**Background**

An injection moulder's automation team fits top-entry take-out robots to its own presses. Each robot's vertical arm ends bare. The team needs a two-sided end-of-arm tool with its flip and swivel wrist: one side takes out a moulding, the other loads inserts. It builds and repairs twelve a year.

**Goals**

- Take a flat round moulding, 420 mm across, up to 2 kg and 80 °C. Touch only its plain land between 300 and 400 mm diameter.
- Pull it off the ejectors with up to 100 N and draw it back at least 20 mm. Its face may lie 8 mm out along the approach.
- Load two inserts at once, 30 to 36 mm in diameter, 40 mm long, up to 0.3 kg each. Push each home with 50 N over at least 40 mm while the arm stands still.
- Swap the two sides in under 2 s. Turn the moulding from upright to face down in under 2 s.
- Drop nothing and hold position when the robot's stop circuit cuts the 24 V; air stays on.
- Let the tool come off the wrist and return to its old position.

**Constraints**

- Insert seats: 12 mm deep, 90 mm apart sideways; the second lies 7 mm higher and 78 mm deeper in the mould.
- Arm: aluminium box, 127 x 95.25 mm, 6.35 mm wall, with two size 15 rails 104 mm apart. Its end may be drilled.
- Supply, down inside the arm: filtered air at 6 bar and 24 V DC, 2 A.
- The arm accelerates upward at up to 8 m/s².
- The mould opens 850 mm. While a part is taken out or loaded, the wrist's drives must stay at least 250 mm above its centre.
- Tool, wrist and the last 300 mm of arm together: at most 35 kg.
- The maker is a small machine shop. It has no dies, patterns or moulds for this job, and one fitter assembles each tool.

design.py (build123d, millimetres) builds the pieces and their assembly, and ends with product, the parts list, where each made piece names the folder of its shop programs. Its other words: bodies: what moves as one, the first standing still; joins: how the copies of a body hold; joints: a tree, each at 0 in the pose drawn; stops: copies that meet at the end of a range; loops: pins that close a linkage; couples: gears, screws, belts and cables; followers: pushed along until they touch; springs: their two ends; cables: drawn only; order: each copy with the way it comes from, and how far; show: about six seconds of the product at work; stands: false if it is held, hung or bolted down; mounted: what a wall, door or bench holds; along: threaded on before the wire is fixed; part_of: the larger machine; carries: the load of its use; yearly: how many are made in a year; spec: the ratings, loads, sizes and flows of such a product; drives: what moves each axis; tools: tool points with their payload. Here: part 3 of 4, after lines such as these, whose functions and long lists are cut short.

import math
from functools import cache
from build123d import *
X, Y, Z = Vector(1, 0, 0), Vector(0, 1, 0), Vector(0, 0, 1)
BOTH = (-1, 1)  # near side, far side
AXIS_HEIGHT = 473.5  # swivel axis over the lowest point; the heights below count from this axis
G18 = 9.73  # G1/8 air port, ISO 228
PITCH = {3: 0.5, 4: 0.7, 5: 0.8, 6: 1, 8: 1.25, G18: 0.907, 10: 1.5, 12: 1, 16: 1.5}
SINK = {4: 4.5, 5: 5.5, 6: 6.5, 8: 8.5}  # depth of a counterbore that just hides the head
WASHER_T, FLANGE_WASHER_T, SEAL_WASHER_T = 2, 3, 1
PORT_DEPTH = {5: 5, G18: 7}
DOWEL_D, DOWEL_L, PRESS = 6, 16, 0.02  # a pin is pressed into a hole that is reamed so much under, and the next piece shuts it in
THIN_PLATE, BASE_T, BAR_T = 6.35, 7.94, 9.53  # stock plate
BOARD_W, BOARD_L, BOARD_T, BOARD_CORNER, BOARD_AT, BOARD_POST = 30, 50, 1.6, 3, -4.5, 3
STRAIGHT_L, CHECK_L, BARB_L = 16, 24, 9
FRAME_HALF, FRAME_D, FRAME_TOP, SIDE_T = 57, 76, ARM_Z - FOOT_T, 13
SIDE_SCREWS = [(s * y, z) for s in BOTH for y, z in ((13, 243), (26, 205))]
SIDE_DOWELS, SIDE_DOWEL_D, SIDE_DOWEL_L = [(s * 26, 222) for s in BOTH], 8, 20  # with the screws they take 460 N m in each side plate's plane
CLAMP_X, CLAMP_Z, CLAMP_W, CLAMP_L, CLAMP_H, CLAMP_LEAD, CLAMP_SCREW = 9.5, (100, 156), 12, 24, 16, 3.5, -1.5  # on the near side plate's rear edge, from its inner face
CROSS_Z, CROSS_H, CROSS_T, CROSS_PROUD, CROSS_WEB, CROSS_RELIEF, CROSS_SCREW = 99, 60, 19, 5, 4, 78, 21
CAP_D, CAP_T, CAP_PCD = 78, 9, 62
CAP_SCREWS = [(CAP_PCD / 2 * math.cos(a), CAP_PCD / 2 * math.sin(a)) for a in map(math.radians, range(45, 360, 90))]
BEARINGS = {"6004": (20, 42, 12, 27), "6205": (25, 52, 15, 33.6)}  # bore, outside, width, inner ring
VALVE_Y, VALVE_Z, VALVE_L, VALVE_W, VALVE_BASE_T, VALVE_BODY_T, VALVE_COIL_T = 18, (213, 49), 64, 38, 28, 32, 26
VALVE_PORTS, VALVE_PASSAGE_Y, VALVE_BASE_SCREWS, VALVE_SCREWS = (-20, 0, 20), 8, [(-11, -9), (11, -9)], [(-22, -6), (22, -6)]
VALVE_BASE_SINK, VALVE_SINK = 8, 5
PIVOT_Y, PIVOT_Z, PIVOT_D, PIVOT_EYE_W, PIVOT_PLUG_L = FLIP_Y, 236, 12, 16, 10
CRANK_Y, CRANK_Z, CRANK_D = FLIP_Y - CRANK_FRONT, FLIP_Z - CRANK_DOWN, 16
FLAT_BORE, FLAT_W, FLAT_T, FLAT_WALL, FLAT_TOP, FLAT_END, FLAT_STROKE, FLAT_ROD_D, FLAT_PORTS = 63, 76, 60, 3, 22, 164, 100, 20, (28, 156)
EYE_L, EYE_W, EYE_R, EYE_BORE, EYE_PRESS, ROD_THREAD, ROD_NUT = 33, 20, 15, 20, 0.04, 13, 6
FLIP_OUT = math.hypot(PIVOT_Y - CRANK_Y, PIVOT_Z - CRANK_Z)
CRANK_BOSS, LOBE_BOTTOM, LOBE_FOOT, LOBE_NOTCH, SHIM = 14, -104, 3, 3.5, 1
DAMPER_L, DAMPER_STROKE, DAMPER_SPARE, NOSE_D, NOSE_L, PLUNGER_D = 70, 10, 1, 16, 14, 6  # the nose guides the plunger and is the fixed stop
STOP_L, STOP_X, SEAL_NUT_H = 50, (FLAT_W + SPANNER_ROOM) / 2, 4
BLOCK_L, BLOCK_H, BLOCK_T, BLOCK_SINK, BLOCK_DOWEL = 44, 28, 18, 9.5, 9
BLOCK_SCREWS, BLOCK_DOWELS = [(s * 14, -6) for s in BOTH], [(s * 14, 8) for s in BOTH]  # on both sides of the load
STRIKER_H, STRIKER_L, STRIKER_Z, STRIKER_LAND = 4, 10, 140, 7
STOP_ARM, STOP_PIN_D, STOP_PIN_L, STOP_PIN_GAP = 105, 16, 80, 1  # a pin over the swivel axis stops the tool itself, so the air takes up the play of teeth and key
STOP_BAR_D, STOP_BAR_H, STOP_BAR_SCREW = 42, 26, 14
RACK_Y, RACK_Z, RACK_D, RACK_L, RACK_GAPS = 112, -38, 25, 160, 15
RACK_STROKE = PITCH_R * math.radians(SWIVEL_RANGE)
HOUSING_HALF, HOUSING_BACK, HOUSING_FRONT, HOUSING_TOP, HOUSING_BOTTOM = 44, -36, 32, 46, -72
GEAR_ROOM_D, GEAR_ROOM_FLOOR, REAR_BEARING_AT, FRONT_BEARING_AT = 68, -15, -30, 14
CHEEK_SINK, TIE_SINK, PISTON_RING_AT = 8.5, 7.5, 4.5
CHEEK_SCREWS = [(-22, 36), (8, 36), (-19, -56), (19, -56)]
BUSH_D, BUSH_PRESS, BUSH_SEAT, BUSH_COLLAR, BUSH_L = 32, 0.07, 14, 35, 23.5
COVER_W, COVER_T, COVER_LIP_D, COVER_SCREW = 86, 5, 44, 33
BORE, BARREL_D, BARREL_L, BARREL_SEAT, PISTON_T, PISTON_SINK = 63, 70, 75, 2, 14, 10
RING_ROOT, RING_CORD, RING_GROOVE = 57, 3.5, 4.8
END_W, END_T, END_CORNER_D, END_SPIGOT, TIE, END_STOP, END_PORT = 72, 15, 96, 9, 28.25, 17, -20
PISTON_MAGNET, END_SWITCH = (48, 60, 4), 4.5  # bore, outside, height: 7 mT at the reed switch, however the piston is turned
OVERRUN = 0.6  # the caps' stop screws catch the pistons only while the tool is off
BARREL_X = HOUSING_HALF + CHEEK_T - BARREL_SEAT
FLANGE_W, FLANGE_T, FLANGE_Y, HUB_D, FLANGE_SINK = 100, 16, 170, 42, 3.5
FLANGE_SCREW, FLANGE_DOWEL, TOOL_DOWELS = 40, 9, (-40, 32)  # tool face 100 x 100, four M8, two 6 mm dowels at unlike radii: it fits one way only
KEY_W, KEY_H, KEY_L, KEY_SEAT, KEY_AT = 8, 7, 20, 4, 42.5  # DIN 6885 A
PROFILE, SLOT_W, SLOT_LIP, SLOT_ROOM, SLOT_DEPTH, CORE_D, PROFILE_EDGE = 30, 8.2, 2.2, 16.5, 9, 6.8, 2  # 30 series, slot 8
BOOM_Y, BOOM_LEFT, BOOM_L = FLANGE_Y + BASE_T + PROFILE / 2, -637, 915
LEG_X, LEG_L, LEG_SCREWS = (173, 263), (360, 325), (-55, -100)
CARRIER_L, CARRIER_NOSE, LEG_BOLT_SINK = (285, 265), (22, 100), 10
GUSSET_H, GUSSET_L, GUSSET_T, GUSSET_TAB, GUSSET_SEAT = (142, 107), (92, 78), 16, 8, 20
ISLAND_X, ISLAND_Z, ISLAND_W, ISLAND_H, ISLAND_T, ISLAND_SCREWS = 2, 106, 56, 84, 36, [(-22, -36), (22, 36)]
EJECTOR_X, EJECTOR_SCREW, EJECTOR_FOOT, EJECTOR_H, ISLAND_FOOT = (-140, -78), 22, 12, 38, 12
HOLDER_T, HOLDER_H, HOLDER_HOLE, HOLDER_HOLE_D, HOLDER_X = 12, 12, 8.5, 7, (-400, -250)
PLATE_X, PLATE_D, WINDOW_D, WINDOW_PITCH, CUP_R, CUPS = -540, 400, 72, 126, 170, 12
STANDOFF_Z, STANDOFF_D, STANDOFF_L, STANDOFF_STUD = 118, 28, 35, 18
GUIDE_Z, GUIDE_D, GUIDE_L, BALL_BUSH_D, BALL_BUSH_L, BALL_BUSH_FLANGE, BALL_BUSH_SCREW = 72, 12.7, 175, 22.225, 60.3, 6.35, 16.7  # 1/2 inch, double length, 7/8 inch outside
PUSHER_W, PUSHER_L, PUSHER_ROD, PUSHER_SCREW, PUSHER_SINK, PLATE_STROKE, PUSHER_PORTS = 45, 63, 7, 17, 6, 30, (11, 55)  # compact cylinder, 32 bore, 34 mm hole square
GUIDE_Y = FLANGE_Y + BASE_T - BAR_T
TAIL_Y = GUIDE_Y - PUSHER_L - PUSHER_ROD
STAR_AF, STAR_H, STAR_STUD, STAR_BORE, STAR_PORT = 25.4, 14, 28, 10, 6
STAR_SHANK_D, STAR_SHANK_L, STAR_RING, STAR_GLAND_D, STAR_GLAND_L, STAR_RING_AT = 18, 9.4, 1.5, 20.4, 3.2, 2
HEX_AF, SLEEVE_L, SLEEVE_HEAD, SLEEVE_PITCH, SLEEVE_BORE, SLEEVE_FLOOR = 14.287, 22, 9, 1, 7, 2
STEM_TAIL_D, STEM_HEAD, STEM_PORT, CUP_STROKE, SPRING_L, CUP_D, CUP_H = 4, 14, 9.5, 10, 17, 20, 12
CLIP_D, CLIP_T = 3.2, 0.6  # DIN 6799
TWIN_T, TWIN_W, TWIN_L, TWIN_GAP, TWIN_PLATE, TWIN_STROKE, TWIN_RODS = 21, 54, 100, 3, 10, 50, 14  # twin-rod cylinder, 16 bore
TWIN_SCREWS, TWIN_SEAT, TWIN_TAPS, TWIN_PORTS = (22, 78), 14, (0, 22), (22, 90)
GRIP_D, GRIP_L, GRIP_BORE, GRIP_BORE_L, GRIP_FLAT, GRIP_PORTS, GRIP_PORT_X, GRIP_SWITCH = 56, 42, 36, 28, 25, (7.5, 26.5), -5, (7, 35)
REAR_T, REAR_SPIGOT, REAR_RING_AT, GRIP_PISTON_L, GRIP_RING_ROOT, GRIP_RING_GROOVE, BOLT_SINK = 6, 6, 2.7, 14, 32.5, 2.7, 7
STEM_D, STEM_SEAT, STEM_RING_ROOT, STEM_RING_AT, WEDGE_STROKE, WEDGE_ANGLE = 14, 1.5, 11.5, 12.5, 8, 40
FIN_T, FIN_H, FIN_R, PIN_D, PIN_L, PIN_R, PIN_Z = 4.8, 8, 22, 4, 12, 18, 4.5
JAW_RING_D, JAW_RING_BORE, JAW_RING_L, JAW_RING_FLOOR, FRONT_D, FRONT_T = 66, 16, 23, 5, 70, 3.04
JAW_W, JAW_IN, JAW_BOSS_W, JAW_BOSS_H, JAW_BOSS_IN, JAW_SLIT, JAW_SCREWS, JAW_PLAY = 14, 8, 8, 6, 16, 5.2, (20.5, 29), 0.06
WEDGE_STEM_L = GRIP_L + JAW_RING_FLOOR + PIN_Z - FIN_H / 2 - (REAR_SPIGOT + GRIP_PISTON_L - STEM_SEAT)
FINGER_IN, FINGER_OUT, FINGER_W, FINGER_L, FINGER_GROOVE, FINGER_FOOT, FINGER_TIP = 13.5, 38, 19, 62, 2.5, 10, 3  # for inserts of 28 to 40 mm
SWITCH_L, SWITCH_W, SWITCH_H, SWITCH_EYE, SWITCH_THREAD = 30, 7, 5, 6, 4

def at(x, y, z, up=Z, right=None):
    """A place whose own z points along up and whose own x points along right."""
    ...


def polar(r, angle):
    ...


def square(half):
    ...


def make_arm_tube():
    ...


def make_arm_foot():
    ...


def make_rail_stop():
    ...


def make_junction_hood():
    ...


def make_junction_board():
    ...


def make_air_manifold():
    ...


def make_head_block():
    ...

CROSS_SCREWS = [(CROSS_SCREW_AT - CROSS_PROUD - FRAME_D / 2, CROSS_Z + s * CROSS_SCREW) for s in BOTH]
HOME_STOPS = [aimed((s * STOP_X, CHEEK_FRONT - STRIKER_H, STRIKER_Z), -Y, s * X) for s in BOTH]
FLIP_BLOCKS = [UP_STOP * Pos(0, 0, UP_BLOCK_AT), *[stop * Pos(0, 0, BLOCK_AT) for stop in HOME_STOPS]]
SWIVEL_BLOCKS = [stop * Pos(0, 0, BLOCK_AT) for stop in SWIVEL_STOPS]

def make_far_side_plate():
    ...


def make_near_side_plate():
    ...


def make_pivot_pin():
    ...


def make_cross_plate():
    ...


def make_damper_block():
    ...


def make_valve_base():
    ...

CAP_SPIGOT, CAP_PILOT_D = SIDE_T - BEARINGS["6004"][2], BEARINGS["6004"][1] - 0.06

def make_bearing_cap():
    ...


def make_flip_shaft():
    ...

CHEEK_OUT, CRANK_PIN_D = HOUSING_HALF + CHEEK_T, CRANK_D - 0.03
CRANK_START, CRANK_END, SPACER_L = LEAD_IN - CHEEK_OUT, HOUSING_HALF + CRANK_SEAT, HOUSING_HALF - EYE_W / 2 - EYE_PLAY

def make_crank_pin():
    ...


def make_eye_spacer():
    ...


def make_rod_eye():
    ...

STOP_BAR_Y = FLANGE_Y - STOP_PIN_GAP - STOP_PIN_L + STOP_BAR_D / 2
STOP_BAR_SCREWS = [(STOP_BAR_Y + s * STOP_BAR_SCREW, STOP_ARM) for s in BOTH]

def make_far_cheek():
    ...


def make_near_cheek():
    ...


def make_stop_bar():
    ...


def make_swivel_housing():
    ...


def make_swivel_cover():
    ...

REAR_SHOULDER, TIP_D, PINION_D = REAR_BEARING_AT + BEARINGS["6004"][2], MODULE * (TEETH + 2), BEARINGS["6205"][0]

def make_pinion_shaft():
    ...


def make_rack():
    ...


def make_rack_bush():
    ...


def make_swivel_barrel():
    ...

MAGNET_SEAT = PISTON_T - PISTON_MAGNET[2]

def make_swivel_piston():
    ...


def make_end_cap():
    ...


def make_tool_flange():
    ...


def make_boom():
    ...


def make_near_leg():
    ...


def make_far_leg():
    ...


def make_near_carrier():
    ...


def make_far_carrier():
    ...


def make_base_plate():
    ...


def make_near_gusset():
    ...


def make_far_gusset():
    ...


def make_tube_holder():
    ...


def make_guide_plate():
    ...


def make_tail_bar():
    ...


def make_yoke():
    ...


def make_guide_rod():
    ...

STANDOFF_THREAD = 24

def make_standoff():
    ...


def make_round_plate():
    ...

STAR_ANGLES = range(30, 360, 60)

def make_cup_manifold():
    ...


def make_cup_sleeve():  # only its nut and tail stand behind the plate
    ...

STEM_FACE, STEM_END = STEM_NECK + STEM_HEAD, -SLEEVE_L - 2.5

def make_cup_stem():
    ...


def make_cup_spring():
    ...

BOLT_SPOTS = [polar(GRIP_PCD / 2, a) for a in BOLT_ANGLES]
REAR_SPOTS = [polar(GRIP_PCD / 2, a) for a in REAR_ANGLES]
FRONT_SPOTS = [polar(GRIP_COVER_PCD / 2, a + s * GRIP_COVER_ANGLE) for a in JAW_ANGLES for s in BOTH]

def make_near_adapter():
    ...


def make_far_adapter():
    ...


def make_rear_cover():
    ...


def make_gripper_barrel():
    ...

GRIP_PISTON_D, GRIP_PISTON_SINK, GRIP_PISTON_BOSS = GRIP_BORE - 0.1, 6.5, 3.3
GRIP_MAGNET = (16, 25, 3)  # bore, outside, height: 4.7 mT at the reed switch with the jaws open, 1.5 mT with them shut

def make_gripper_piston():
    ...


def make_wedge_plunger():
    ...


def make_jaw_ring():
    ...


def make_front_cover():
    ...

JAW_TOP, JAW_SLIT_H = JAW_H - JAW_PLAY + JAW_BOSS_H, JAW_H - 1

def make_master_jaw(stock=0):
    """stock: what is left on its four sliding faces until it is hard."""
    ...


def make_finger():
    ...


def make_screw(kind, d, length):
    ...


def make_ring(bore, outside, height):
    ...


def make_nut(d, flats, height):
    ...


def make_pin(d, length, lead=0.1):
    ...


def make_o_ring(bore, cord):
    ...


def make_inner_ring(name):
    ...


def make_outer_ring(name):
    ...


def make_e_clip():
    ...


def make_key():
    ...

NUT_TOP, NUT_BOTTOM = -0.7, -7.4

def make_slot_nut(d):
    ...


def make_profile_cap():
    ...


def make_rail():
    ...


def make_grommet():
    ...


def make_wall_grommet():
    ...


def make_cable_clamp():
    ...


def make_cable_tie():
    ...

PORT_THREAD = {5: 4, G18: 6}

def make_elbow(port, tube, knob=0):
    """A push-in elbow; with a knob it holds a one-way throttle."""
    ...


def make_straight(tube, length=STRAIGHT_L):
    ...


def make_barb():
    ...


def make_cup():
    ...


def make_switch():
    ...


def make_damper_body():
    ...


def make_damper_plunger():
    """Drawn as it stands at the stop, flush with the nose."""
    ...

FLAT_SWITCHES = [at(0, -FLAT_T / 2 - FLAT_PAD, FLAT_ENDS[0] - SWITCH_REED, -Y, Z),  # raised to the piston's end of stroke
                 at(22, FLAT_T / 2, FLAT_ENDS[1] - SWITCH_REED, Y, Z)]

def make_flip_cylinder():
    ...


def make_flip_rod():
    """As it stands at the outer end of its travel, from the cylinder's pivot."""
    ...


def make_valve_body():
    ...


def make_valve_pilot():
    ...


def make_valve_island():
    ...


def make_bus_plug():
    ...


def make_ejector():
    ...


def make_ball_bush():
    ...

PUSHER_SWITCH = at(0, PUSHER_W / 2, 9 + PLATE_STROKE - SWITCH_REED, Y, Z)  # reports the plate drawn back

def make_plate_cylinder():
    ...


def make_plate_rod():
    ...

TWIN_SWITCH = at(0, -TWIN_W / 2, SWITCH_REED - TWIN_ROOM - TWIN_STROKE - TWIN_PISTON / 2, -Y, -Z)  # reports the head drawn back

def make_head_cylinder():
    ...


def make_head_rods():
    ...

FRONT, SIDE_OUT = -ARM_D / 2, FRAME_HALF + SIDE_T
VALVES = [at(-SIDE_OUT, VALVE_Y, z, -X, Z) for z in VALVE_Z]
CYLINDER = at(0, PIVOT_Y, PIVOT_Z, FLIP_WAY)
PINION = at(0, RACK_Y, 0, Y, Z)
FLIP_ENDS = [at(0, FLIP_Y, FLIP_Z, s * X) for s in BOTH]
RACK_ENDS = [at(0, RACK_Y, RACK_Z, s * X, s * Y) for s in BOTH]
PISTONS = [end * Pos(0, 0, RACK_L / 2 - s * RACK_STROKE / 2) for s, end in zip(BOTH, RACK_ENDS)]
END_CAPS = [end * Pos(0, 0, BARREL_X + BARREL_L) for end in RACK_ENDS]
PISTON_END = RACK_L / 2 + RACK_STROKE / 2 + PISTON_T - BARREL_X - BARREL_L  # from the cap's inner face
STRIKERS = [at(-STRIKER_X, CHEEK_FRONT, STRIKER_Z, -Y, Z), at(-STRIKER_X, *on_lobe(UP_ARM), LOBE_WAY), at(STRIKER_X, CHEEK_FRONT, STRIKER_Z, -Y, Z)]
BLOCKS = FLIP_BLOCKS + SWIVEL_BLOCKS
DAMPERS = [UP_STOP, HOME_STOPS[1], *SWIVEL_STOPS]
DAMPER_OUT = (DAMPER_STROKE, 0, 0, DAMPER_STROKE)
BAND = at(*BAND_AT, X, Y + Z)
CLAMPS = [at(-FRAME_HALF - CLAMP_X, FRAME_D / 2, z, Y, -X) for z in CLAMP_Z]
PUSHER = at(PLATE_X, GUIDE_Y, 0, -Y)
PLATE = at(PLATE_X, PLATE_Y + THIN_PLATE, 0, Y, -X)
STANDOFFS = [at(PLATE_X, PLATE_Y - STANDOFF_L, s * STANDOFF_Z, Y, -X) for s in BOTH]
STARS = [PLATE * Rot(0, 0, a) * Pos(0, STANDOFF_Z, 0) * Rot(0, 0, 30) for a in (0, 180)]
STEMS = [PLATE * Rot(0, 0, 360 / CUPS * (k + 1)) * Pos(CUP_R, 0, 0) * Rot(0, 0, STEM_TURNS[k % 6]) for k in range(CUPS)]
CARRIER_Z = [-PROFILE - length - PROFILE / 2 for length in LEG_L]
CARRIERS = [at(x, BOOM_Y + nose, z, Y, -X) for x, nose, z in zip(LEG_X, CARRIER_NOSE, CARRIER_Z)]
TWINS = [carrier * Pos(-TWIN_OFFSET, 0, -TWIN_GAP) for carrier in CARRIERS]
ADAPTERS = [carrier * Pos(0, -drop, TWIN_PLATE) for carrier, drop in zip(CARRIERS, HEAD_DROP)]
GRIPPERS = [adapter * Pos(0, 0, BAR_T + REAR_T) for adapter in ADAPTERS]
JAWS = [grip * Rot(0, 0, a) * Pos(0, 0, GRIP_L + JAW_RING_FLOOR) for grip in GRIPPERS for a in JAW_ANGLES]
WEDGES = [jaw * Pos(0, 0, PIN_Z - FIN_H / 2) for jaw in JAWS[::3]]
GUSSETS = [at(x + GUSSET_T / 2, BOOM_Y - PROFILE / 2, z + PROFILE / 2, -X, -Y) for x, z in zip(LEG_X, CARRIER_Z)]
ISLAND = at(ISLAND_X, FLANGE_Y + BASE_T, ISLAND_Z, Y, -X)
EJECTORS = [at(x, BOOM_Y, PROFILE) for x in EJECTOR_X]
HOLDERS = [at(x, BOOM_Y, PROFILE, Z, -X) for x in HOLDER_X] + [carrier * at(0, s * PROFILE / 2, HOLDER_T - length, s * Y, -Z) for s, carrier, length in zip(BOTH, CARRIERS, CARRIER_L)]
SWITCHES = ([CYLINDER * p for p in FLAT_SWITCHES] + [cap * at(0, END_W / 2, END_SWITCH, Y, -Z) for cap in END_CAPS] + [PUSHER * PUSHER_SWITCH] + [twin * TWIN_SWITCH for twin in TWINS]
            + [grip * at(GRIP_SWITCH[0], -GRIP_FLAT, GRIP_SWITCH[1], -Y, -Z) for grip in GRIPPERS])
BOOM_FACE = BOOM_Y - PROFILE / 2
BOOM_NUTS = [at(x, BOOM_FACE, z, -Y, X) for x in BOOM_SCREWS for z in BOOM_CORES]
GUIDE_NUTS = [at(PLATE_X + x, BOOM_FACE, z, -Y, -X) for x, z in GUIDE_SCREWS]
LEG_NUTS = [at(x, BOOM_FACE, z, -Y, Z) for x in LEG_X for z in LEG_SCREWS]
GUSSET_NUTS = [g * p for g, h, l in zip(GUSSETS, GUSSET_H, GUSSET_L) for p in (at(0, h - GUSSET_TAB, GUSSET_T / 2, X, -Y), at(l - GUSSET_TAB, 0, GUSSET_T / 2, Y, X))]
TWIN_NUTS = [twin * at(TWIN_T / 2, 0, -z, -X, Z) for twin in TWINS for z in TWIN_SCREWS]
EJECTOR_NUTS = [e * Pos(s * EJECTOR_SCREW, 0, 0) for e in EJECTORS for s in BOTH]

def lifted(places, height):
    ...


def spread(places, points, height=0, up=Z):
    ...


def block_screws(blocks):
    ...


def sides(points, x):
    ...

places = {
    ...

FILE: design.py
    "Far side plate": [at(FRAME_HALF, 0, 0)],
    "Side plate screw": sides(SIDE_SCREWS, SIDE_OUT - SINK[8]),
    "Cable clamp": CLAMPS,
    "Cable tie": [BAND],
    "Clamp screw": spread(CLAMPS, [(CLAMP_SCREW, 0)], CLAMP_H - 2),
    "Cross plate": [at(0, -FRAME_D / 2 - CROSS_PROUD, CROSS_Z, Y)],
    "Cross plate screw": sides(CROSS_SCREWS, SIDE_OUT - SINK[5]),
    "Damper block": BLOCKS,
    "Block dowel": [block * at(x, BLOCK_T / 2 - BLOCK_DOWEL, z, Y) for block in BLOCKS for x, z in BLOCK_DOWELS],
    "Block screw": block_screws(FLIP_BLOCKS),
    "Swivel block screw": block_screws(SWIVEL_BLOCKS),
    "Damper": DAMPERS,
    "Damper plunger": [p * Pos(0, 0, -out) for p, out in zip(DAMPERS, DAMPER_OUT)],
    "Stop screw": lifted([HOME_STOPS[0], *[cap * Pos(-END_STOP, 0, PISTON_END + OVERRUN) for cap in END_CAPS]], STOP_L),
    "Seal nut": lifted(BLOCKS, BLOCK_H / 2) + spread(END_CAPS, [(-END_STOP, 0)], END_T),
    "Flip bearing outer": lifted(FLIP_ENDS, FRAME_HALF),
    "Flip bearing inner": lifted(FLIP_ENDS, FRAME_HALF),
    "Flip shim": lifted(FLIP_ENDS, FRAME_HALF - SHIM),
    "Shaft washer": lifted(FLIP_ENDS, SIDE_OUT - CAP_SPIGOT),
    "Shaft screw": lifted(FLIP_ENDS, SIDE_OUT - CAP_SPIGOT + WASHER_T),
    "Bearing cap": lifted(FLIP_ENDS, SIDE_OUT),
    "Cap screw": spread(FLIP_ENDS, CAP_SCREWS, SIDE_OUT + CAP_T),
    "Valve base": VALVES,
    "Valve base screw": spread(VALVES, VALVE_BASE_SCREWS, VALVE_BASE_T - VALVE_BASE_SINK),
    "Valve fitting": [v * at(x, VALVE_W / 2, VALVE_BASE_T / 2, Y) for v in VALVES for x in VALVE_PORTS],
    "Wrist valve": lifted(VALVES, VALVE_BASE_T),
    "Wrist valve pilot": lifted(VALVES, VALVE_BASE_T + VALVE_BODY_T),
    "Valve screw": spread(VALVES, VALVE_SCREWS, VALVE_BASE_T + VALVE_BODY_T - VALVE_SINK),
    "Flip cylinder": [CYLINDER],
    "Flip rod": [CYLINDER],
    "Rod nut": [CYLINDER * Pos(0, 0, EYE_L - FLIP_OUT)],
    "Rod eye": [CYLINDER * at(0, 0, -FLIP_OUT, X, Y)],
    "Eye bush": [CYLINDER * at(-EYE_W / 2, 0, -FLIP_OUT, X, Y)],
    "Wrist throttle": [CYLINDER * at(0, FLAT_T / 2, -z, Y, way) for z, way in zip(FLAT_PORTS, (X, Z))] + [cap * at(0, END_PORT, END_T, Z, -s * X) for s, cap in zip(BOTH, END_CAPS)],
    "Reed switch": SWITCHES,
    "Switch screw": lifted(SWITCHES, SWITCH_H),
    "Near cheek": [at(-HOUSING_HALF, 0, 0)],
    "Far cheek": [at(HOUSING_HALF, 0, 0)],
    "Cheek screw": sides([(RACK_Y + y, z) for y, z in CHEEK_SCREWS] + STOP_BAR_SCREWS, CHEEK_OUT - CHEEK_SINK),
    "Stop bar": [at(0, STOP_BAR_Y, STOP_ARM)],
    "Stop bar dowel": sides([(STOP_BAR_Y, STOP_ARM)], HOUSING_HALF - DOWEL_L / 2),
    "Stop pin": [at(0, STOP_BAR_Y - STOP_BAR_D / 2, STOP_ARM, Y)],
    "Striker": STRIKERS,
    "Flip shaft": [FLIP_ENDS[1]],
    "Crank pin": [at(0, CRANK_Y, CRANK_Z, X)],
    "Crank screw": [at(CHEEK_OUT, CRANK_Y, CRANK_Z, X)],
    "Eye spacer": sides([(CRANK_Y, CRANK_Z)], HOUSING_HALF - SPACER_L),
    "Swivel housing": [at(0, RACK_Y, 0)],
    "Swivel cover": lifted([PINION], HOUSING_FRONT),
    "Cover screw": spread([PINION], square(COVER_SCREW), HOUSING_FRONT + COVER_T),
    "Rear bearing outer": lifted([PINION], REAR_BEARING_AT),
    "Rear bearing inner": lifted([PINION], REAR_BEARING_AT),
    "Front bearing outer": lifted([PINION], FRONT_BEARING_AT),
    "Front bearing inner": lifted([PINION], FRONT_BEARING_AT),
    "Pinion shaft": [PINION],
    "Key": [PINION * at(PINION_D / 2 - KEY_SEAT, 0, KEY_AT, X, Z)],
    "Flange shim": lifted([PINION], FRONT_BEARING_AT + BEARINGS["6205"][2]),
    "Tool flange": lifted([PINION], FLANGE_Y - RACK_Y),
    "Flange washer": lifted([PINION], FLANGE_Y - RACK_Y - FLANGE_SINK),
    "Flange screw": lifted([PINION], FLANGE_Y - RACK_Y - FLANGE_SINK + FLANGE_WASHER_T),
    "Tool dowel": [at(x, FLANGE_Y - FLANGE_DOWEL, 0, Y) for x in TOOL_DOWELS],
    "Rack": [at(-RACK_STROKE / 2, RACK_Y, RACK_Z, X, Y)],
    "Rack bush": lifted(RACK_ENDS, HOUSING_HALF - BUSH_SEAT),
    "Swivel piston": PISTONS,
    "Piston ring": lifted(PISTONS, PISTON_RING_AT),
    "Piston magnet": lifted(PISTONS, MAGNET_SEAT),
    "Piston seal washer": lifted(PISTONS, PISTON_T - PISTON_SINK),
    "Piston screw": lifted(PISTONS, PISTON_T - PISTON_SINK + SEAL_WASHER_T),
    "Swivel barrel": lifted(RACK_ENDS, BARREL_X),
    "End cap": END_CAPS,
    "End cap ring": lifted(END_CAPS, -END_SPIGOT / 2),
    "Tie screw": spread(END_CAPS, square(TIE), END_T - TIE_SINK),
    "Base plate": [at(0, FLANGE_Y + BASE_T, 0, -Y)],
    "Tool screw": [at(x, FLANGE_Y + BASE_T, z, Y) for x, z in square(FLANGE_SCREW)],
    "Boom": [at(BOOM_LEFT, BOOM_Y, 0, X, Y)],
    "Near leg": [at(LEG_X[0], BOOM_Y, -PROFILE - LEG_L[0])],
    "Far leg": [at(LEG_X[1], BOOM_Y, -PROFILE - LEG_L[1])],
    "Boom nut": BOOM_NUTS + GUIDE_NUTS,
    "Leg nut": LEG_NUTS,
    "Gusset nut": GUSSET_NUTS,
    "Base screw": lifted(BOOM_NUTS + LEG_NUTS, BASE_T),
    "Near gusset": GUSSETS[:1],
    "Far gusset": GUSSETS[1:],
    "Gusset screw": lifted(GUSSET_NUTS, GUSSET_TAB),
    "Near carrier": CARRIERS[:1],
    "Far carrier": CARRIERS[1:],
    "Leg bolt": [at(x, BOOM_Y, z - PROFILE / 2 + LEG_BOLT_SINK, -Z) for x, z in zip(LEG_X, CARRIER_Z)],
    "Profile cap": [carrier * at(0, 0, -length, -Z) for carrier, length in zip(CARRIERS, CARRIER_L)],
    "Holder nut": HOLDERS,
    "Tube holder": [h * at(-HOLDER_T / 2, 0, 0, X, Y) for h in HOLDERS],
    "Holder screw": lifted(HOLDERS, HOLDER_H),
    "Valve island": [ISLAND],
    "Bus plug": [ISLAND * at(0, ISLAND_H / 2, ISLAND_T / 2 - 3, Y)],
    "Island screw": spread([ISLAND], [(-x, y) for x, y in ISLAND_SCREWS], ISLAND_FOOT),
    "Ejector": EJECTORS,
    "Ejector nut": EJECTOR_NUTS,
    "Ejector screw": lifted(EJECTOR_NUTS, EJECTOR_FOOT),
    "Guide plate": [at(PLATE_X, BOOM_FACE, 0, -Y)],
    "Guide plate screw": lifted(GUIDE_NUTS, BAR_T),
    "Ball bush": [at(PLATE_X, GUIDE_Y, s * GUIDE_Z, -Y, Z) for s in BOTH],
    "Bush screw": [at(PLATE_X, GUIDE_Y - BALL_BUSH_FLANGE, s * GUIDE_Z + k * BALL_BUSH_SCREW, -Y) for s in BOTH for k in BOTH],
    "Plate cylinder": [PUSHER],
    "Plate rod": [PUSHER],
    "Plate cylinder screw": spread([PUSHER], square(PUSHER_SCREW), PUSHER_L - PUSHER_SINK),
    "Cylinder throttle": [PUSHER * at(-PUSHER_W / 2, 0, z, -X, Y) for z in PUSHER_PORTS] + [twin * at(0, TWIN_W / 2, -z, Y, way) for s, twin in zip(BOTH, TWINS) for z, way in zip(TWIN_PORTS, (-s * Z, Z))],
    "Tail bar": [at(PLATE_X, TAIL_Y, 0, -Y)],
    "Tail screw": [at(PLATE_X, TAIL_Y - BAR_T, 0, -Y)],
    "Guide rod": [at(PLATE_X, TAIL_Y, s * GUIDE_Z, Y) for s in BOTH],
    "Rod screw": [at(PLATE_X, y, s * GUIDE_Z, way) for y, way in ((TAIL_Y + GUIDE_L + BAR_T, Y), (TAIL_Y - BAR_T, -Y)) for s in BOTH],
    "Yoke": [at(PLATE_X, TAIL_Y + GUIDE_L, 0, Y)],
    "Standoff": STANDOFFS,
    "Standoff nut": spread(STANDOFFS, [(0, 0)], -BAR_T, -Z),
    "Vacuum elbow": [post * at(0, 0, -STANDOFF_STUD, -Z, -X) for post in STANDOFFS],
    "Round plate": [PLATE * Pos(0, 0, -THIN_PLATE)],
    "Cup manifold": STARS,
    "Manifold ring": lifted(STANDOFFS, STANDOFF_L - STAR_RING_AT),
    "Manifold barb": [star * at(*polar(STAR_AF / 2, a), STAR_PORT, Vector(*polar(1, a)), Z) for star in STARS for a in STAR_ANGLES],
    "Cup sleeve": STEMS,
    "Sleeve nut": spread(STEMS, [(0, 0)], -THIN_PLATE, -Z),
    "Cup spring": lifted(STEMS, SLEEVE_FLOOR - SLEEVE_L),
    "Cup stem": STEMS,
    "Stem clip": lifted(STEMS, -SLEEVE_L - CLIP_T),
    "Stem barb": [stem * at(0, HEX_AF / 2, STEM_FACE - STEM_PORT, Y) for stem in STEMS],
    "Suction cup": lifted(STEMS, STEM_FACE),
    "Head cylinder": TWINS,
    "Head rods": TWINS,
    "Cylinder nut": TWIN_NUTS,
    "Cylinder screw": lifted(TWIN_NUTS, TWIN_SEAT),
    "Near adapter": ADAPTERS[:1],
    "Far adapter": ADAPTERS[1:],
    "Adapter screw": spread(TWINS, [(0, y) for y in TWIN_TAPS], TWIN_GAP + TWIN_PLATE + BAR_T),
    "Rear cover": lifted(GRIPPERS, -REAR_T),
    "Rear cover ring": lifted(GRIPPERS, REAR_RING_AT),
    "Rear cover screw": spread(GRIPPERS, REAR_SPOTS, -REAR_T, -Z),
    "Gripper barrel": GRIPPERS,
    "Gripper throttle": [grip * at(GRIP_PORT_X, -GRIP_FLAT, GRIP_PORTS[0], -Y, -Z) for grip in GRIPPERS],
    "Gripper elbow": [grip * at(GRIP_PORT_X, -GRIP_FLAT, GRIP_PORTS[1], -Y, -X) for grip in GRIPPERS],
    "Gripper piston": lifted(GRIPPERS, REAR_SPIGOT),
    "Gripper piston ring": lifted(GRIPPERS, REAR_SPIGOT + GRIP_PISTON_L / 2),
    "Gripper magnet": spread(GRIPPERS, [(0, 0)], REAR_SPIGOT + GRIP_PISTON_BOSS, -Z),
    "Gripper seal washer": spread(GRIPPERS, [(0, 0)], REAR_SPIGOT + GRIP_PISTON_SINK, -Z),
    "Gripper piston screw": spread(GRIPPERS, [(0, 0)], REAR_SPIGOT + GRIP_PISTON_SINK - SEAL_WASHER_T, -Z),
    "Wedge plunger": WEDGES,
    "Stem ring": lifted(WEDGES, STEM_RING_AT - WEDGE_STEM_L),
    "Wedge pin": [jaw * at(PIN_R, -PIN_L / 2, PIN_Z, Y) for jaw in JAWS],
    "Jaw ring": lifted(GRIPPERS, GRIP_L),
    "Master jaw": JAWS,
    "Front cover": lifted(GRIPPERS, GRIP_L + JAW_RING_L),
    "Front cover screw": spread(GRIPPERS, FRONT_SPOTS, GRIP_L + JAW_RING_L + FRONT_T),
    "Gripper bolt": spread(GRIPPERS, BOLT_SPOTS, GRIP_L + JAW_RING_L - BOLT_SINK),
    "Finger": lifted(JAWS, JAW_TOP - FINGER_GROOVE),
    "Finger screw": spread(JAWS, [(x, 0) for x in JAW_SCREWS], JAW_TOP - FINGER_GROOVE + FINGER_FOOT),
}

# The whole tool shakes with each cycle: every screw without a lock nut is set with medium thread locker
CAP, SUNK, BUTTON = "ISO4762", "ISO10642", "ISO7380"

SCREWS = {
    "Foot screw": (BUTTON, 6, 16), "Rail screw": (CAP, 4, 12), "Rail stop screw": (CAP, 5, 16), "Board screw": (BUTTON, 3, 10), "Hood screw": (CAP, 3, 30), "Manifold screw": (CAP, 4, 20),
    "Head block screw": (CAP, 8, 35), "Side plate screw": (CAP, 8, 20), "Cross plate screw": (CAP, 5, 16), "Block screw": (CAP, 6, 20), "Swivel block screw": (CAP, 6, 16),
    "Clamp screw": (BUTTON, 3, 20), "Shaft screw": (BUTTON, 8, 16), "Cap screw": (SUNK, 5, 20),
    "Valve base screw": (CAP, 5, 30), "Valve screw": (CAP, 4, 35), "Switch screw": (BUTTON, 3, 8), "Cheek screw": (CAP, 6, 16), "Striker": ("ISO4017", 6, STRIKER_L), "Crank screw": (SUNK, 6, 16),
    "Cover screw": (SUNK, 5, 12), "Flange screw": (BUTTON, 10, 20), "Piston screw": (CAP, 8, 20), "Tie screw": (CAP, 6, 90), "Tool screw": (CAP, 8, 20), "Base screw": (CAP, 6, 16),
    "Gusset screw": (CAP, 5, 16), "Leg bolt": (CAP, 8, 35), "Holder screw": (CAP, 4, 20), "Island screw": (CAP, 4, 20), "Ejector screw": (CAP, 4, 20), "Guide plate screw": (CAP, 6, 16),
    "Bush screw": (CAP, 4, 16), "Plate cylinder screw": (CAP, 5, 65), "Tail screw": (BUTTON, 8, 20), "Rod screw": (BUTTON, 6, 20), "Cylinder screw": (CAP, 4, 20), "Adapter screw": (SUNK, 5, 16),
    "Rear cover screw": (SUNK, 3, 10), "Gripper piston screw": (CAP, 5, 16), "Front cover screw": (SUNK, 3, 30), "Gripper bolt": (CAP, 4, 70), "Finger screw": (CAP, 3, 12),
}


def each(name, piece=None):
    piece = piece or make_screw(*SCREWS[name])
    return [Pos(0, 0, AXIS_HEIGHT) * place * piece for place in places[name]]


if __name__ == "__main__":
    assembly = Compound(children=[
        *each("Arm tube", make_arm_tube()),  # Arm tube
        *each("Arm foot", make_arm_foot()),  # Arm foot
        *each("Foot screw"),  # Foot screw
        *each("Rail", make_rail()),  # Rail
        *each("Rail screw"),  # Rail screw
        *each("Rail stop", make_rail_stop()),  # Rail stop
        *each("Rail stop screw"),  # Rail stop screw
        *each("Wall grommet", make_wall_grommet()),  # Wall grommet
        *each("Board spacer", make_ring(3.2, 6, BOARD_POST)),  # Board spacer
        *each("Junction board", make_junction_board()),  # Junction board
        *each("Board screw"),  # Board screw
        *each("Junction hood", make_junction_hood()),  # Junction hood
        *each("Grommet", make_grommet()),  # Grommet
        *each("Hood screw"),  # Hood screw
        *each("Air manifold", make_air_manifold()),  # Air manifold
        *each("Manifold screw"),  # Manifold screw
        *each("Supply elbow", make_elbow(G18, 8)),  # Supply elbow
        *each("Arm fitting", make_straight(8)),  # Arm fitting
        *each("Tool fitting", make_straight(6)),  # Tool fitting
        *each("Check fitting", make_straight(6, CHECK_L)),  # Check fitting
        *each("Head block", make_head_block()),  # Head block
        *each("Head block dowel", make_pin(DOWEL_D, DOWEL_L)),  # Head block dowel
        *each("Side plate dowel", make_pin(SIDE_DOWEL_D, SIDE_DOWEL_L)),  # Side plate dowel
        *each("Head block screw"),  # Head block screw
        *each("Pivot pin", make_pivot_pin()),  # Pivot pin
        *each("Pivot plug", make_screw("ISO4026", 16, PIVOT_PLUG_L)),  # Pivot plug
        *each("Near side plate", make_near_side_plate()),  # Near side plate
        *each("Far side plate", make_far_side_plate()),  # Far side plate
        *each("Side plate screw"),  # Side plate screw
        *each("Cable clamp", make_cable_clamp()),  # Cable clamp
        *each("Clamp screw"),  # Clamp screw
        *each("Cable tie", make_cable_tie()),  # Cable tie
        *each("Cross plate", make_cross_plate()),  # Cross plate
        *each("Cross plate screw"),  # Cross plate screw
        *each("Damper block", make_damper_block()),  # Damper block
        *each("Block dowel", make_pin(DOWEL_D, DOWEL_L)),  # Block dowel
        *each("Block screw"),  # Block screw
        *each("Swivel block screw"),  # Swivel block screw
        *each("Damper", make_damper_body()),  # Damper
        *each("Damper plunger", make_damper_plunger()),  # Damper plunger
        *each("Stop screw", make_screw("ISO4026", 12, STOP_L)),  # Stop screw
        *each("Seal nut", make_nut(12, 15, SEAL_NUT_H)),  # Seal nut
        *each("Flip bearing outer", make_outer_ring("6004")),  # Flip bearing outer
        *each("Flip bearing inner", make_inner_ring("6004")),  # Flip bearing inner
        *each("Flip shim", make_ring(20.1, 26, SHIM)),  # Flip shim
        *each("Shaft washer", make_ring(8.4, 24, WASHER_T)),  # Shaft washer
        *each("Shaft screw"),  # Shaft screw
        *each("Bearing cap", make_bearing_cap()),  # Bearing cap
        *each("Cap screw"),  # Cap screw
        *each("Valve base", make_valve_base()),  # Valve base
        *each("Valve base screw"),  # Valve base screw
        *each("Valve fitting", make_straight(8)),  # Valve fitting
        *each("Wrist valve", make_valve_body()),  # Wrist valve
        *each("Wrist valve pilot", make_valve_pilot()),  # Wrist valve pilot
        *each("Valve screw"),  # Valve screw
        *each("Flip cylinder", make_flip_cylinder()),  # Flip cylinder
        *each("Flip rod", make_flip_rod()),  # Flip rod
        *each("Rod nut", make_nut(12, 18, ROD_NUT)),  # Rod nut
        *each("Rod eye", make_rod_eye()),  # Rod eye
        *each("Eye bush", make_ring(CRANK_D + 0.02, EYE_BORE + EYE_PRESS, EYE_W)),  # Eye bush
        *each("Wrist throttle", make_elbow(G18, 8, 9)),  # Wrist throttle
        *each("Reed switch", make_switch()),  # Reed switch
        *each("Switch screw"),  # Switch screw
        *each("Near cheek", make_near_cheek()),  # Near cheek
        *each("Far cheek", make_far_cheek()),  # Far cheek
        *each("Cheek screw"),  # Cheek screw
        *each("Stop bar", make_stop_bar()),  # Stop bar
        *each("Stop bar dowel", make_pin(DOWEL_D, DOWEL_L)),  # Stop bar dowel
        *each("Stop pin", make_pin(STOP_PIN_D, STOP_PIN_L, 0.04)),  # Stop pin
        *each("Striker"),  # Striker
        *each("Flip shaft", make_flip_shaft()),  # Flip shaft
        *each("Crank pin", make_crank_pin()),  # Crank pin
        *each("Crank screw"),  # Crank screw
        *each("Eye spacer", make_eye_spacer()),  # Eye spacer
        *each("Swivel housing", make_swivel_housing()),  # Swivel housing
        *each("Swivel cover", make_swivel_cover()),  # Swivel cover
        *each("Cover screw"),  # Cover screw
        *each("Rear bearing outer", make_outer_ring("6004")),  # Rear bearing outer
        *each("Rear bearing inner", make_inner_ring("6004")),  # Rear bearing inner
        *each("Front bearing outer", make_outer_ring("6205")),  # Front bearing outer
        *each("Front bearing inner", make_inner_ring("6205")),  # Front bearing inner
        *each("Pinion shaft", make_pinion_shaft()),  # Pinion shaft
        *each("Key", make_key()),  # Key
        *each("Flange shim", make_ring(25.1, 33, SHIM)),  # Flange shim
        *each("Tool flange", make_tool_flange()),  # Tool flange
        *each("Flange washer", make_ring(11, 34, FLANGE_WASHER_T)),  # Flange washer
        *each("Flange screw"),  # Flange screw
        *each("Tool dowel", make_pin(DOWEL_D, DOWEL_L)),  # Tool dowel
        *each("Rack", make_rack()),  # Rack
        *each("Rack bush", make_rack_bush()),  # Rack bush
        *each("Swivel piston", make_swivel_piston()),  # Swivel piston
        *each("Piston ring", make_o_ring(RING_ROOT, RING_CORD)),  # Piston ring
        *each("Piston magnet", make_ring(*PISTON_MAGNET)),  # Piston magnet
        *each("Piston seal washer", make_ring(8.1, 14, SEAL_WASHER_T)),  # Piston seal washer
        *each("Piston screw"),  # Piston screw
        *each("Swivel barrel", make_swivel_barrel()),  # Swivel barrel
        *each("End cap", make_end_cap()),  # End cap
        *each("End cap ring", make_o_ring(RING_ROOT, RING_CORD)),  # End cap ring
        *each("Tie screw"),  # Tie screw
        *each("Base plate", make_base_plate()),  # Base plate
        *each("Tool screw"),  # Tool screw
        *each("Boom", make_boom()),  # Boom
        *each("Near leg", make_near_leg()),  # Near leg
        *each("Far leg", make_far_leg()),  # Far leg
        *each("Boom nut", make_slot_nut(6)),  # Boom nut
        *each("Leg nut", make_slot_nut(6)),  # Leg nut
        *each("Gusset nut", make_slot_nut(5)),  # Gusset nut
        *each("Base screw"),  # Base screw
        *each("Near gusset", make_near_gusset()),  # Near gusset
        *each("Far gusset", make_far_gusset()),  # Far gusset
        *each("Gusset screw"),  # Gusset screw
        *each("Near carrier", make_near_carrier()),  # Near carrier
        *each("Far carrier", make_far_carrier()),  # Far carrier
        *each("Leg bolt"),  # Leg bolt
        *each("Profile cap", make_profile_cap()),  # Profile cap
        *each("Holder nut", make_slot_nut(4)),  # Holder nut
        *each("Tube holder", make_tube_holder()),  # Tube holder
        *each("Holder screw"),  # Holder screw
        *each("Valve island", make_valve_island()),  # Valve island
        *each("Bus plug", make_bus_plug()),  # Bus plug
        *each("Island screw"),  # Island screw
        *each("Ejector", make_ejector()),  # Ejector
        *each("Ejector nut", make_slot_nut(4)),  # Ejector nut
        *each("Ejector screw"),  # Ejector screw
        *each("Guide plate", make_guide_plate()),  # Guide plate
        *each("Guide plate screw"),  # Guide plate screw
        *each("Ball bush", make_ball_bush()),  # Ball bush
        *each("Bush screw"),  # Bush screw
        *each("Plate cylinder", make_plate_cylinder()),  # Plate cylinder
        *each("Plate rod", make_plate_rod()),  # Plate rod
        *each("Plate cylinder screw"),  # Plate cylinder screw
        *each("Cylinder throttle", make_elbow(5, 4, 9)),  # Cylinder throttle
        *each("Tail bar", make_tail_bar()),  # Tail bar
        *each("Tail screw"),  # Tail screw
        *each("Guide rod", make_guide_rod()),  # Guide rod
        *each("Rod screw"),  # Rod screw
        *each("Yoke", make_yoke()),  # Yoke
        *each("Standoff", make_standoff()),  # Standoff
        *each("Standoff nut", make_nut(12, 18, 6)),  # Standoff nut
        *each("Vacuum elbow", make_elbow(5, 6)),  # Vacuum elbow
        *each("Round plate", make_round_plate()),  # Round plate
        *each("Cup manifold", make_cup_manifold()),  # Cup manifold
        *each("Manifold ring", make_o_ring(STAR_SHANK_D, STAR_RING)),  # Manifold ring
        *each("Manifold barb", make_barb()),  # Manifold barb
        *each("Cup sleeve", make_cup_sleeve()),  # Cup sleeve
        *each("Sleeve nut", make_nut(10, 16, 5)),  # Sleeve nut
        *each("Cup spring", make_cup_spring()),  # Cup spring
        *each("Cup stem", make_cup_stem()),  # Cup stem
        *each("Stem clip", make_e_clip()),  # Stem clip
        *each("Stem barb", make_barb()),  # Stem barb
        *each("Suction cup", make_cup()),  # Suction cup
        *each("Head cylinder", make_head_cylinder()),  # Head cylinder
        *each("Head rods", make_head_rods()),  # Head rods
        *each("Cylinder nut", make_slot_nut(4)),  # Cylinder nut
        *each("Cylinder screw"),  # Cylinder screw
        *each("Near adapter", make_near_adapter()),  # Near adapter
        *each("Far adapter", make_far_adapter()),  # Far adapter
        *each("Adapter screw"),  # Adapter screw
        *each("Rear cover", make_rear_cover()),  # Rear cover
        *each("Rear cover ring", make_o_ring(GRIP_RING_ROOT, 2)),  # Rear cover ring
        *each("Rear cover screw"),  # Rear cover screw
        *each("Gripper barrel", make_gripper_barrel()),  # Gripper barrel
        *each("Gripper throttle", make_elbow(5, 4, 9)),  # Gripper throttle
        *each("Gripper elbow", make_elbow(5, 4)),  # Gripper elbow
        *each("Gripper piston", make_gripper_piston()),  # Gripper piston
        *each("Gripper piston ring", make_o_ring(GRIP_RING_ROOT, 2)),  # Gripper piston ring
        *each("Gripper magnet", make_ring(*GRIP_MAGNET)),  # Gripper magnet
        *each("Gripper seal washer", make_ring(5.1, 9, SEAL_WASHER_T)),  # Gripper seal washer
        *each("Gripper piston screw"),  # Gripper piston screw
        *each("Wedge plunger", make_wedge_plunger()),  # Wedge plunger
        *each("Stem ring", make_o_ring(STEM_RING_ROOT, 1.5)),  # Stem ring
        *each("Wedge pin", make_pin(PIN_D, PIN_L)),  # Wedge pin
        *each("Jaw ring", make_jaw_ring()),  # Jaw ring
        *each("Master jaw", make_master_jaw()),  # Master jaw
        *each("Front cover", make_front_cover()),  # Front cover
        *each("Front cover screw"),  # Front cover screw
        *each("Gripper bolt"),  # Gripper bolt
        *each("Finger", make_finger()),  # Finger
        *each("Finger screw"),  # Finger screw
    ])


def point(where):
    return [round(v, 3) for v in (where.position if isinstance(where, Location) else Vector(where)) + Z * AXIS_HEIGHT]


def heading(place, way=Z):
    return (place * Pos(way)).position - place.position


def listed(way):
    return [round(v, 5) for v in way]


def copies(*names, only=None):
    """Copy names; only is a list of numbers, or (k, n) for the k-th of n equal shares."""
    out = []
    for name in names:
        count = len(places[name])
        numbers = range(only[0] * count // only[1] + 1, (only[0] + 1) * count // only[1] + 1) if isinstance(only, tuple) else only or range(1, count + 1)
        out += [f"{name}-{n}" for n in numbers]
    return out


def put(name, way=Z, travel=60, only=None):
    """Steps that bring the copies in from way, which is given in each copy's own axes."""
    steps = {}
    for copy in copies(name, only=only):
        steps.setdefault(tuple(listed(heading(places[name][int(copy.rpartition("-")[2]) - 1], way))), []).append(copy)
    return [{"put": names, "from": list(source), "travel": travel} for source, names in steps.items()]


def unit(first, second, way=Z, travel=60, only=None):
    """The two parts of a bought unit, which go in together."""
    return [{**step, "put": [a, b]} for a, b in zip(copies(first, only=only), copies(second, only=only)) for step in put(first, way, travel, [int(a.rpartition("-")[2])])]


def group(name, steps, way, travel):
    return [{"group": name, "steps": steps}, {"put": [f"@{name}"], "from": listed(way), "travel": travel}]


def made(material, finish, *names, **more):
    return {name: {"folder": name.lower().replace(" ", "_"), "material": material, "finish": finish, **more} for name in names}


def bought(what, finish, *names, **more):
    return {name: {"bought": what, "finish": finish, **more} for name in names}


def thread(d, place, length, male=False, pitch=None):
    """A thread that runs down its place's z."""
    return {"male": male, "d": d, "pitch": pitch or PITCH[d], "from": listed(place.position), "to": listed((place * Pos(0, 0, -length)).position)}


def stub(port):
    return [thread(port, Pos(), PORT_THREAD[port], True)]


ALUMINIUM, PROFILE_ALLOY, STEEL = "aluminium 6061-T6", "aluminium 6063-T6", "alloy steel 42CrMo4"
DULL, BRIGHT, BLACK = "#8f9496 anodised aluminium", "aluminium", "blackened steel"
BLACK_SCREWS = ("Foot screw", "Rail screw", "Hood screw", "Cap screw", "Cross plate screw", "Tie screw", "Guide plate screw", "Front cover screw", "Gripper bolt", "Piston screw", "Gripper piston screw")
ROD_SHOULDER = EYE_L + ROD_NUT - FLIP_OUT
DAMPER = f"self-compensating hydraulic shock absorber M12x1, {DAMPER_STROKE} mm stroke, 16 J, spring return, side-load nose with fixed stop"
FLAT_CYLINDER = f"flat air cylinder with magnet, {FLAT_BORE} bore x {FLAT_STROKE} stroke, rear eye, rod end M12x1"
pieces = {
    **made(ALUMINIUM, "#f0d800 paint", "Arm tube"),
    **made(ALUMINIUM, DULL, "Head block", "Near side plate", "Cross plate", "Near cheek", "Far cheek", "Bearing cap", "Swivel housing", "Swivel cover", "Swivel barrel", "Round plate", "Base plate",
           "Near gusset", "Far gusset", "Yoke", "Tail bar", "Stop bar"),
    **made(ALUMINIUM, BRIGHT, "Arm foot", "Rail stop", "Air manifold", "Valve base", "Swivel piston", "Guide plate", "Near adapter", "Far adapter", "Rear cover", "Gripper barrel", "Gripper piston"),
    **made(ALUMINIUM, DULL, "Far side plate", threads=[thread(16, at(SIDE_T, PIVOT_Y, PIVOT_Z, X), SIDE_T)]),
    **made(ALUMINIUM, DULL, "Damper block", threads=[thread(12, Pos(0, 0, BLOCK_H / 2), BLOCK_H)]),
    **made(ALUMINIUM, BRIGHT, "End cap", threads=[thread(12, Pos(-END_STOP, 0, END_T), END_T + END_SPIGOT)]),
    **made(ALUMINIUM, BRIGHT, "Standoff", threads=[thread(16, Pos(0, 0, STANDOFF_L - STAR_GLAND_L), STANDOFF_THREAD - STAR_GLAND_L), thread(12, Pos(0, 0, -2 * PITCH[12]), STANDOFF_STUD - 2 * PITCH[12], True)]),
    **made(ALUMINIUM, BRIGHT, "Cup manifold", threads=[thread(16, Pos(0, 0, -STAR_SHANK_L - 2 * PITCH[16]), STAR_STUD - STAR_SHANK_L - 2 * PITCH[16], True)]),
    **made("aluminium 7075-T6", BRIGHT, "Tool flange"),
    **made(ALUMINIUM, "#22262c anodised aluminium", "Jaw ring", "Finger"),
    **made(PROFILE_ALLOY, "#a9b2b0 anodised aluminium", "Boom", "Near leg", "Far leg", "Near carrier", "Far carrier"),
    **made(STEEL, BLACK, "Master jaw"),
    **made(STEEL, "steel", "Pinion shaft", "Rack", "Wedge plunger", "Pivot pin", "Crank pin"),
    **made("steel C45", BLACK, "Flip shaft"),
    **made("steel C45", "zinc steel", "Rod eye", threads=[thread(12, at(0, EYE_L, 0, Y), ROD_THREAD + 2)]),
    **made("hardened shaft steel", "steel", "Guide rod"),
    **made("stainless steel 304", "stainless steel", "Front cover", "Cup spring"),
    **made("stainless steel 303", "stainless steel", "Cup stem"),
    **made("phosphor bronze", "bronze", "Rack bush"),
    **made("brass C360", "nickel", "Cup sleeve"),
    **made("acetal (POM)", "white plastic", "Junction hood"),
    **made("acetal (POM)", "black plastic", "Tube holder", "Eye spacer"),
    **made("FR4", "green", "Junction board"),
    **{name: {"bought": f"{kind} M{d}x{length}", "finish": BLACK if name in BLACK_SCREWS else "zinc steel"} for name, (kind, d, length) in SCREWS.items()},
    **bought(f"ISO2338 {DOWEL_D}x{DOWEL_L}", "steel", "Head block dowel", "Tool dowel", "Block dowel", "Stop bar dowel"),
    **bought(f"ISO2338 {SIDE_DOWEL_D}x{SIDE_DOWEL_L}", "steel", "Side plate dowel"),
    **bought(f"hardened dowel pin ISO 8734, {STOP_PIN_D} x {STOP_PIN_L}", "steel", "Stop pin", material="steel", grams=126),
    **bought(f"hardened dowel pin ISO 8734, {PIN_D} x {PIN_L}", "steel", "Wedge pin", material="steel", grams=1.2),
    **bought("BEARING 6004", "steel", "Flip bearing outer", "Flip bearing inner", "Rear bearing outer", "Rear bearing inner"),  # all bearings are sealed, 2RS
    **bought("BEARING 6205", "steel", "Front bearing outer", "Front bearing inner"),
    **bought("ISO4035 M12x1", "zinc steel", "Rod nut", "Standoff nut"),
    **bought("ISO4035 M10x1", "nickel", "Sleeve nut"),
    **bought(f"DIN6799 {CLIP_D}", "steel", "Stem clip"),
    **bought(f"ORING {RING_ROOT}x{RING_CORD}", "black rubber", "Piston ring", "End cap ring", material="rubber NBR"),
    **bought(f"ORING {GRIP_RING_ROOT}x2", "black rubber", "Rear cover ring", "Gripper piston ring", material="rubber NBR"),
    **bought(f"ORING {STEM_RING_ROOT}x1.5", "black rubber", "Stem ring", material="rubber NBR"),
    **bought(f"ORING {STAR_SHANK_D}x{STAR_RING}", "black rubber", "Manifold ring", material="rubber NBR"),
    **bought("bonded ferrite ring magnet 60 x 48 x 4, axial", "black plastic", "Piston magnet", material="ferrite", grams=15),
    **bought("neodymium ring magnet 25 x 16 x 3, axial", "nickel", "Gripper magnet", material="neodymium", grams=6.5),
    **bought("threaded plug M16x1.5 x 10, hexagon socket", "zinc steel", "Pivot plug", material="steel", grams=11, threads=[thread(16, Pos(), PIVOT_PLUG_L, True)]),
    **bought("profile guide rail, size 15", "#4a4440 steel", "Rail", material="steel", grams=185),
    **bought("nylon spacer 3.2 x 6 x 3", "white plastic", "Board spacer", material="PA6", grams=0.1),
    **bought("nylon cable clamp for a 3 mm lead", "white plastic", "Cable clamp", material="PA6", grams=4.5),
    **bought("nylon cable tie 3.6 x 100", "black plastic", "Cable tie", material="PA6", grams=0.5),
    **bought("rubber grommet, 9 mm hole, 5.5 mm cable", "black rubber", "Wall grommet", material="rubber EPDM", grams=0.5),
    **bought("split rubber grommet with strain relief, seven cables", "black rubber", "Grommet", material="rubber EPDM", grams=5),
    **bought("push-in swivel elbow G1/8, 8 mm tube", "nickel", "Supply elbow", material="brass", grams=18, threads=stub(G18)),
    **bought("push-in fitting G1/8, 6 mm tube", "nickel", "Tool fitting", material="brass", grams=11, threads=stub(G18)),
    **bought("push-in fitting G1/8, 6 mm tube, with check valve that opens toward the tube", "nickel", "Check fitting", material="brass", grams=17, threads=stub(G18)),
    **bought("push-in fitting G1/8, 8 mm tube", "nickel", "Arm fitting", "Valve fitting", material="brass", grams=12, threads=stub(G18)),
    **bought("one-way throttle G1/8, 8 mm tube, meter-out", "#d9893a brass", "Wrist throttle", material="brass", grams=35, threads=stub(G18)),
    **bought("push-in swivel elbow M5, 4 mm tube", "black plastic", "Gripper elbow", material="brass", grams=4, threads=stub(5)),
    **bought("push-in swivel elbow M5, 6 mm tube", "nickel", "Vacuum elbow", material="brass", grams=5, threads=stub(5)),
    **bought("one-way throttle M5, 4 mm tube, meter-out", "#8a6a50 brass", "Gripper throttle", material="brass", grams=9, threads=stub(5)),
    **bought("one-way throttle M5, 4 mm tube, meter-out", "nickel", "Cylinder throttle", material="brass", grams=9, threads=stub(5)),
    **bought("barbed nipple M5, 4 mm tube", "nickel", "Manifold barb", "Stem barb", material="brass", grams=1.5, threads=stub(5)),
    **bought("flat suction cup 20 mm with M5 nipple", "#3f6fb5 rubber", "Suction cup", material="silicone", grams=3, threads=stub(5)),
    **bought(DAMPER, "nickel", "Damper", material="steel", grams=62, threads=[thread(12, Pos(0, 0, DAMPER_L), DAMPER_L - NOSE_L, True)]),
    **bought(DAMPER, BLACK, "Damper plunger", material="steel", grams=7),
    **bought("hardened stop screw M12x1 x 50", BLACK, "Stop screw", material="steel", grams=42, threads=[thread(12, Pos(), STOP_L, True)]),
    **bought("sealing lock nut M12x1", BLACK, "Seal nut", material="steel", grams=3, threads=[thread(12, Pos(0, 0, SEAL_NUT_H), SEAL_NUT_H)]),
    **bought("shim ring 20 x 26 x 1", "steel", "Flip shim", material="steel", grams=1.7),
    **bought("shim ring 25 x 33 x 1", "steel", "Flange shim", material="steel", grams=2.8),
    **bought("large washer 8.4 x 24 x 2", "zinc steel", "Shaft washer", material="steel", grams=6),
    **bought("large washer 11 x 34 x 3", "zinc steel", "Flange washer", material="steel", grams=19),
    **bought("bonded seal washer M8", "zinc steel", "Piston seal washer", material="steel", grams=0.7),
    **bought("bonded seal washer M5", "zinc steel", "Gripper seal washer", material="steel", grams=0.3),
    **bought("sintered bronze bush 16 x 20 x 20", "bronze", "Eye bush", material="bronze", grams=15),
    **bought(f"parallel key DIN 6885 A {KEY_W} x {KEY_H} x {KEY_L}", "steel", "Key", material="steel", grams=8),
    **bought("slot nut, slot 8, M6", "zinc steel", "Boom nut", "Leg nut", material="steel", grams=9, threads=[thread(6, Pos(0, 0, NUT_TOP), NUT_TOP - NUT_BOTTOM)]),
    **bought("slot nut, slot 8, M5", "zinc steel", "Gusset nut", material="steel", grams=9.5, threads=[thread(5, Pos(0, 0, NUT_TOP), NUT_TOP - NUT_BOTTOM)]),
    **bought("slot nut, slot 8, M4", "zinc steel", "Holder nut", "Ejector nut", "Cylinder nut", material="steel", grams=10, threads=[thread(4, Pos(0, 0, NUT_TOP), NUT_TOP - NUT_BOTTOM)]),
    **bought("profile end cap 30 x 30, barbed peg", "black plastic", "Profile cap", material="PA6", grams=4),
    **bought("reed switch 24 V with lamp, 3 mT", "#f2eee0 plastic", "Reed switch", material="PA6", grams=4),
    **bought("solenoid valve 5/3 with piloted double check, 24 V 2 W", "#3a3836 plastic", "Wrist valve", material="aluminium", grams=150),
    **bought("solenoid valve 5/3 with piloted double check, 24 V 2 W", BRIGHT, "Wrist valve pilot", material="aluminium", grams=110),  # its coil end; the gasket under the valve is left out
    **bought("valve island, three closed-centre 5/3 and two bistable 5/2 valves, ten sockets, 24 V 11 W", "#1f4a48 plastic", "Valve island", material="PA6", grams=290),
    **bought("valve island, three closed-centre 5/3 and two bistable 5/2 valves, ten sockets, 24 V 11 W", "nickel", "Bus plug", material="brass", grams=30),
    **bought("vacuum ejector 25 Nl/min, normally open, with check valve, blow-off, filter and switch, 24 V 1 W", "#d8d4c0 plastic", "Ejector", material="PA6", grams=70),
    **bought("flanged linear ball bushing, 1/2 inch, double length", "steel", "Ball bush", material="steel", grams=115),
    **bought(FLAT_CYLINDER, "#6f7a80 anodised aluminium", "Flip cylinder", material="aluminium", grams=980,
             threads=[thread(G18, at(0, FLAT_T / 2, -z, Y), PORT_DEPTH[G18]) for z in FLAT_PORTS] + [thread(3, p, SWITCH_THREAD) for p in FLAT_SWITCHES]),
    **bought(FLAT_CYLINDER, "chrome", "Flip rod", material="steel", grams=480, threads=[thread(12, Pos(0, 0, ROD_SHOULDER), ROD_NUT + ROD_THREAD, True)]),
    **bought("compact air cylinder with magnet, 32 bore x 30 stroke", BRIGHT, "Plate cylinder", material="aluminium", grams=205,
             threads=[thread(5, at(-PUSHER_W / 2, 0, z, -X), PORT_DEPTH[5]) for z in PUSHER_PORTS] + [thread(3, PUSHER_SWITCH, SWITCH_THREAD)]),
    **bought("compact air cylinder with magnet, 32 bore x 30 stroke", "chrome", "Plate rod", material="steel", grams=98, threads=[thread(8, Pos(0, 0, PUSHER_L + PUSHER_ROD), 13)]),
    **bought("twin-rod air cylinder with magnet, 16 bore x 50 stroke", BRIGHT, "Head cylinder", material="aluminium", grams=225,
             threads=[thread(5, at(0, TWIN_W / 2, -z, Y), PORT_DEPTH[5] - 0.5) for z in TWIN_PORTS] + [thread(3, TWIN_SWITCH, SWITCH_THREAD)]),
    **bought("twin-rod air cylinder with magnet, 16 bore x 50 stroke", "chrome", "Head rods", material="steel", grams=105, threads=[thread(5, Pos(0, y, TWIN_GAP + TWIN_PLATE), TWIN_PLATE) for y in TWIN_TAPS]),
}

HEAD_NAMES = ("near", "far")
bodies = {
    "arm": [],
    "flip cylinder": copies("Flip cylinder") + copies("Wrist throttle", "Reed switch", "Switch screw", only=[1, 2]),
    "flip rod": copies("Flip rod", "Rod nut", "Rod eye", "Eye bush"),
    "cradle": copies("Near cheek", "Far cheek", "Cheek screw", "Striker", "Stop bar", "Stop bar dowel", "Stop pin", "Flip shaft", "Flip bearing inner", "Flip shim", "Shaft washer", "Shaft screw", "Crank pin",
                     "Crank screw", "Eye spacer", "Swivel housing", "Swivel cover", "Cover screw", "Rear bearing outer", "Front bearing outer", "Rack bush", "Swivel barrel", "End cap", "End cap ring", "Tie screw")
    + copies("Wrist throttle", "Reed switch", "Switch screw", only=[3, 4]) + copies("Stop screw", only=[2, 3]) + copies("Seal nut", only=[6, 7]),
    "rack": copies("Rack", "Swivel piston", "Piston ring", "Piston magnet", "Piston seal washer", "Piston screw"),
    "tool": copies("Pinion shaft", "Rear bearing inner", "Front bearing inner", "Key", "Flange shim", "Tool flange", "Flange washer", "Flange screw", "Tool dowel", "Base plate", "Tool screw", "Boom", "Near leg",
                   "Far leg", "Boom nut", "Leg nut", "Gusset nut", "Base screw", "Near gusset", "Far gusset", "Gusset screw", "Near carrier", "Far carrier", "Leg bolt", "Tool fitting", "Check fitting", "Profile cap", "Holder nut", "Tube holder", "Holder screw",
                   "Valve island", "Bus plug", "Island screw", "Ejector", "Ejector nut", "Ejector screw", "Guide plate", "Guide plate screw", "Ball bush", "Bush screw", "Plate cylinder", "Plate cylinder screw",
                   "Cylinder throttle", "Head cylinder", "Cylinder nut", "Cylinder screw", "Swivel block screw", "Cable tie")
    + copies("Damper block", "Seal nut", only=[4, 5]) + copies("Block dowel", only=[7, 8, 9, 10]) + copies("Damper", only=[3, 4])
    + copies("Air manifold", "Manifold screw", "Supply elbow", only=(1, 2)) + copies("Reed switch", "Switch screw", only=[5, 6, 7]),
    "plate": copies("Plate rod", "Tail bar", "Tail screw", "Guide rod", "Rod screw", "Yoke", "Standoff", "Standoff nut", "Vacuum elbow", "Round plate", "Cup manifold", "Manifold ring", "Manifold barb", "Cup sleeve", "Sleeve nut", "Cup spring"),
    **{f"cup {n}": copies("Cup stem", "Stem clip", "Stem barb", "Suction cup", only=[n]) for n in range(1, CUPS + 1)},
    **{f"damper {n}": copies("Damper plunger", only=[n]) for n in range(1, 5)},
}
for k, head in enumerate(HEAD_NAMES):
    bodies[f"{head} head"] = copies(f"{head.title()} adapter") + copies("Reed switch", "Switch screw", only=[8 + k]) + copies(
        "Head rods", "Adapter screw", "Rear cover", "Rear cover ring", "Rear cover screw", "Gripper barrel", "Gripper throttle", "Gripper elbow", "Jaw ring", "Front cover", "Front cover screw", "Gripper bolt", only=(k, 2))
    bodies[f"{head} wedge"] = copies("Gripper piston", "Gripper piston ring", "Gripper magnet", "Gripper seal washer", "Gripper piston screw", "Wedge plunger", "Stem ring", "Wedge pin", only=(k, 2))
    bodies.update({f"{head} jaw {j + 1}": copies("Master jaw", "Finger", "Finger screw", only=(3 * k + j, 6)) for j in range(3)})
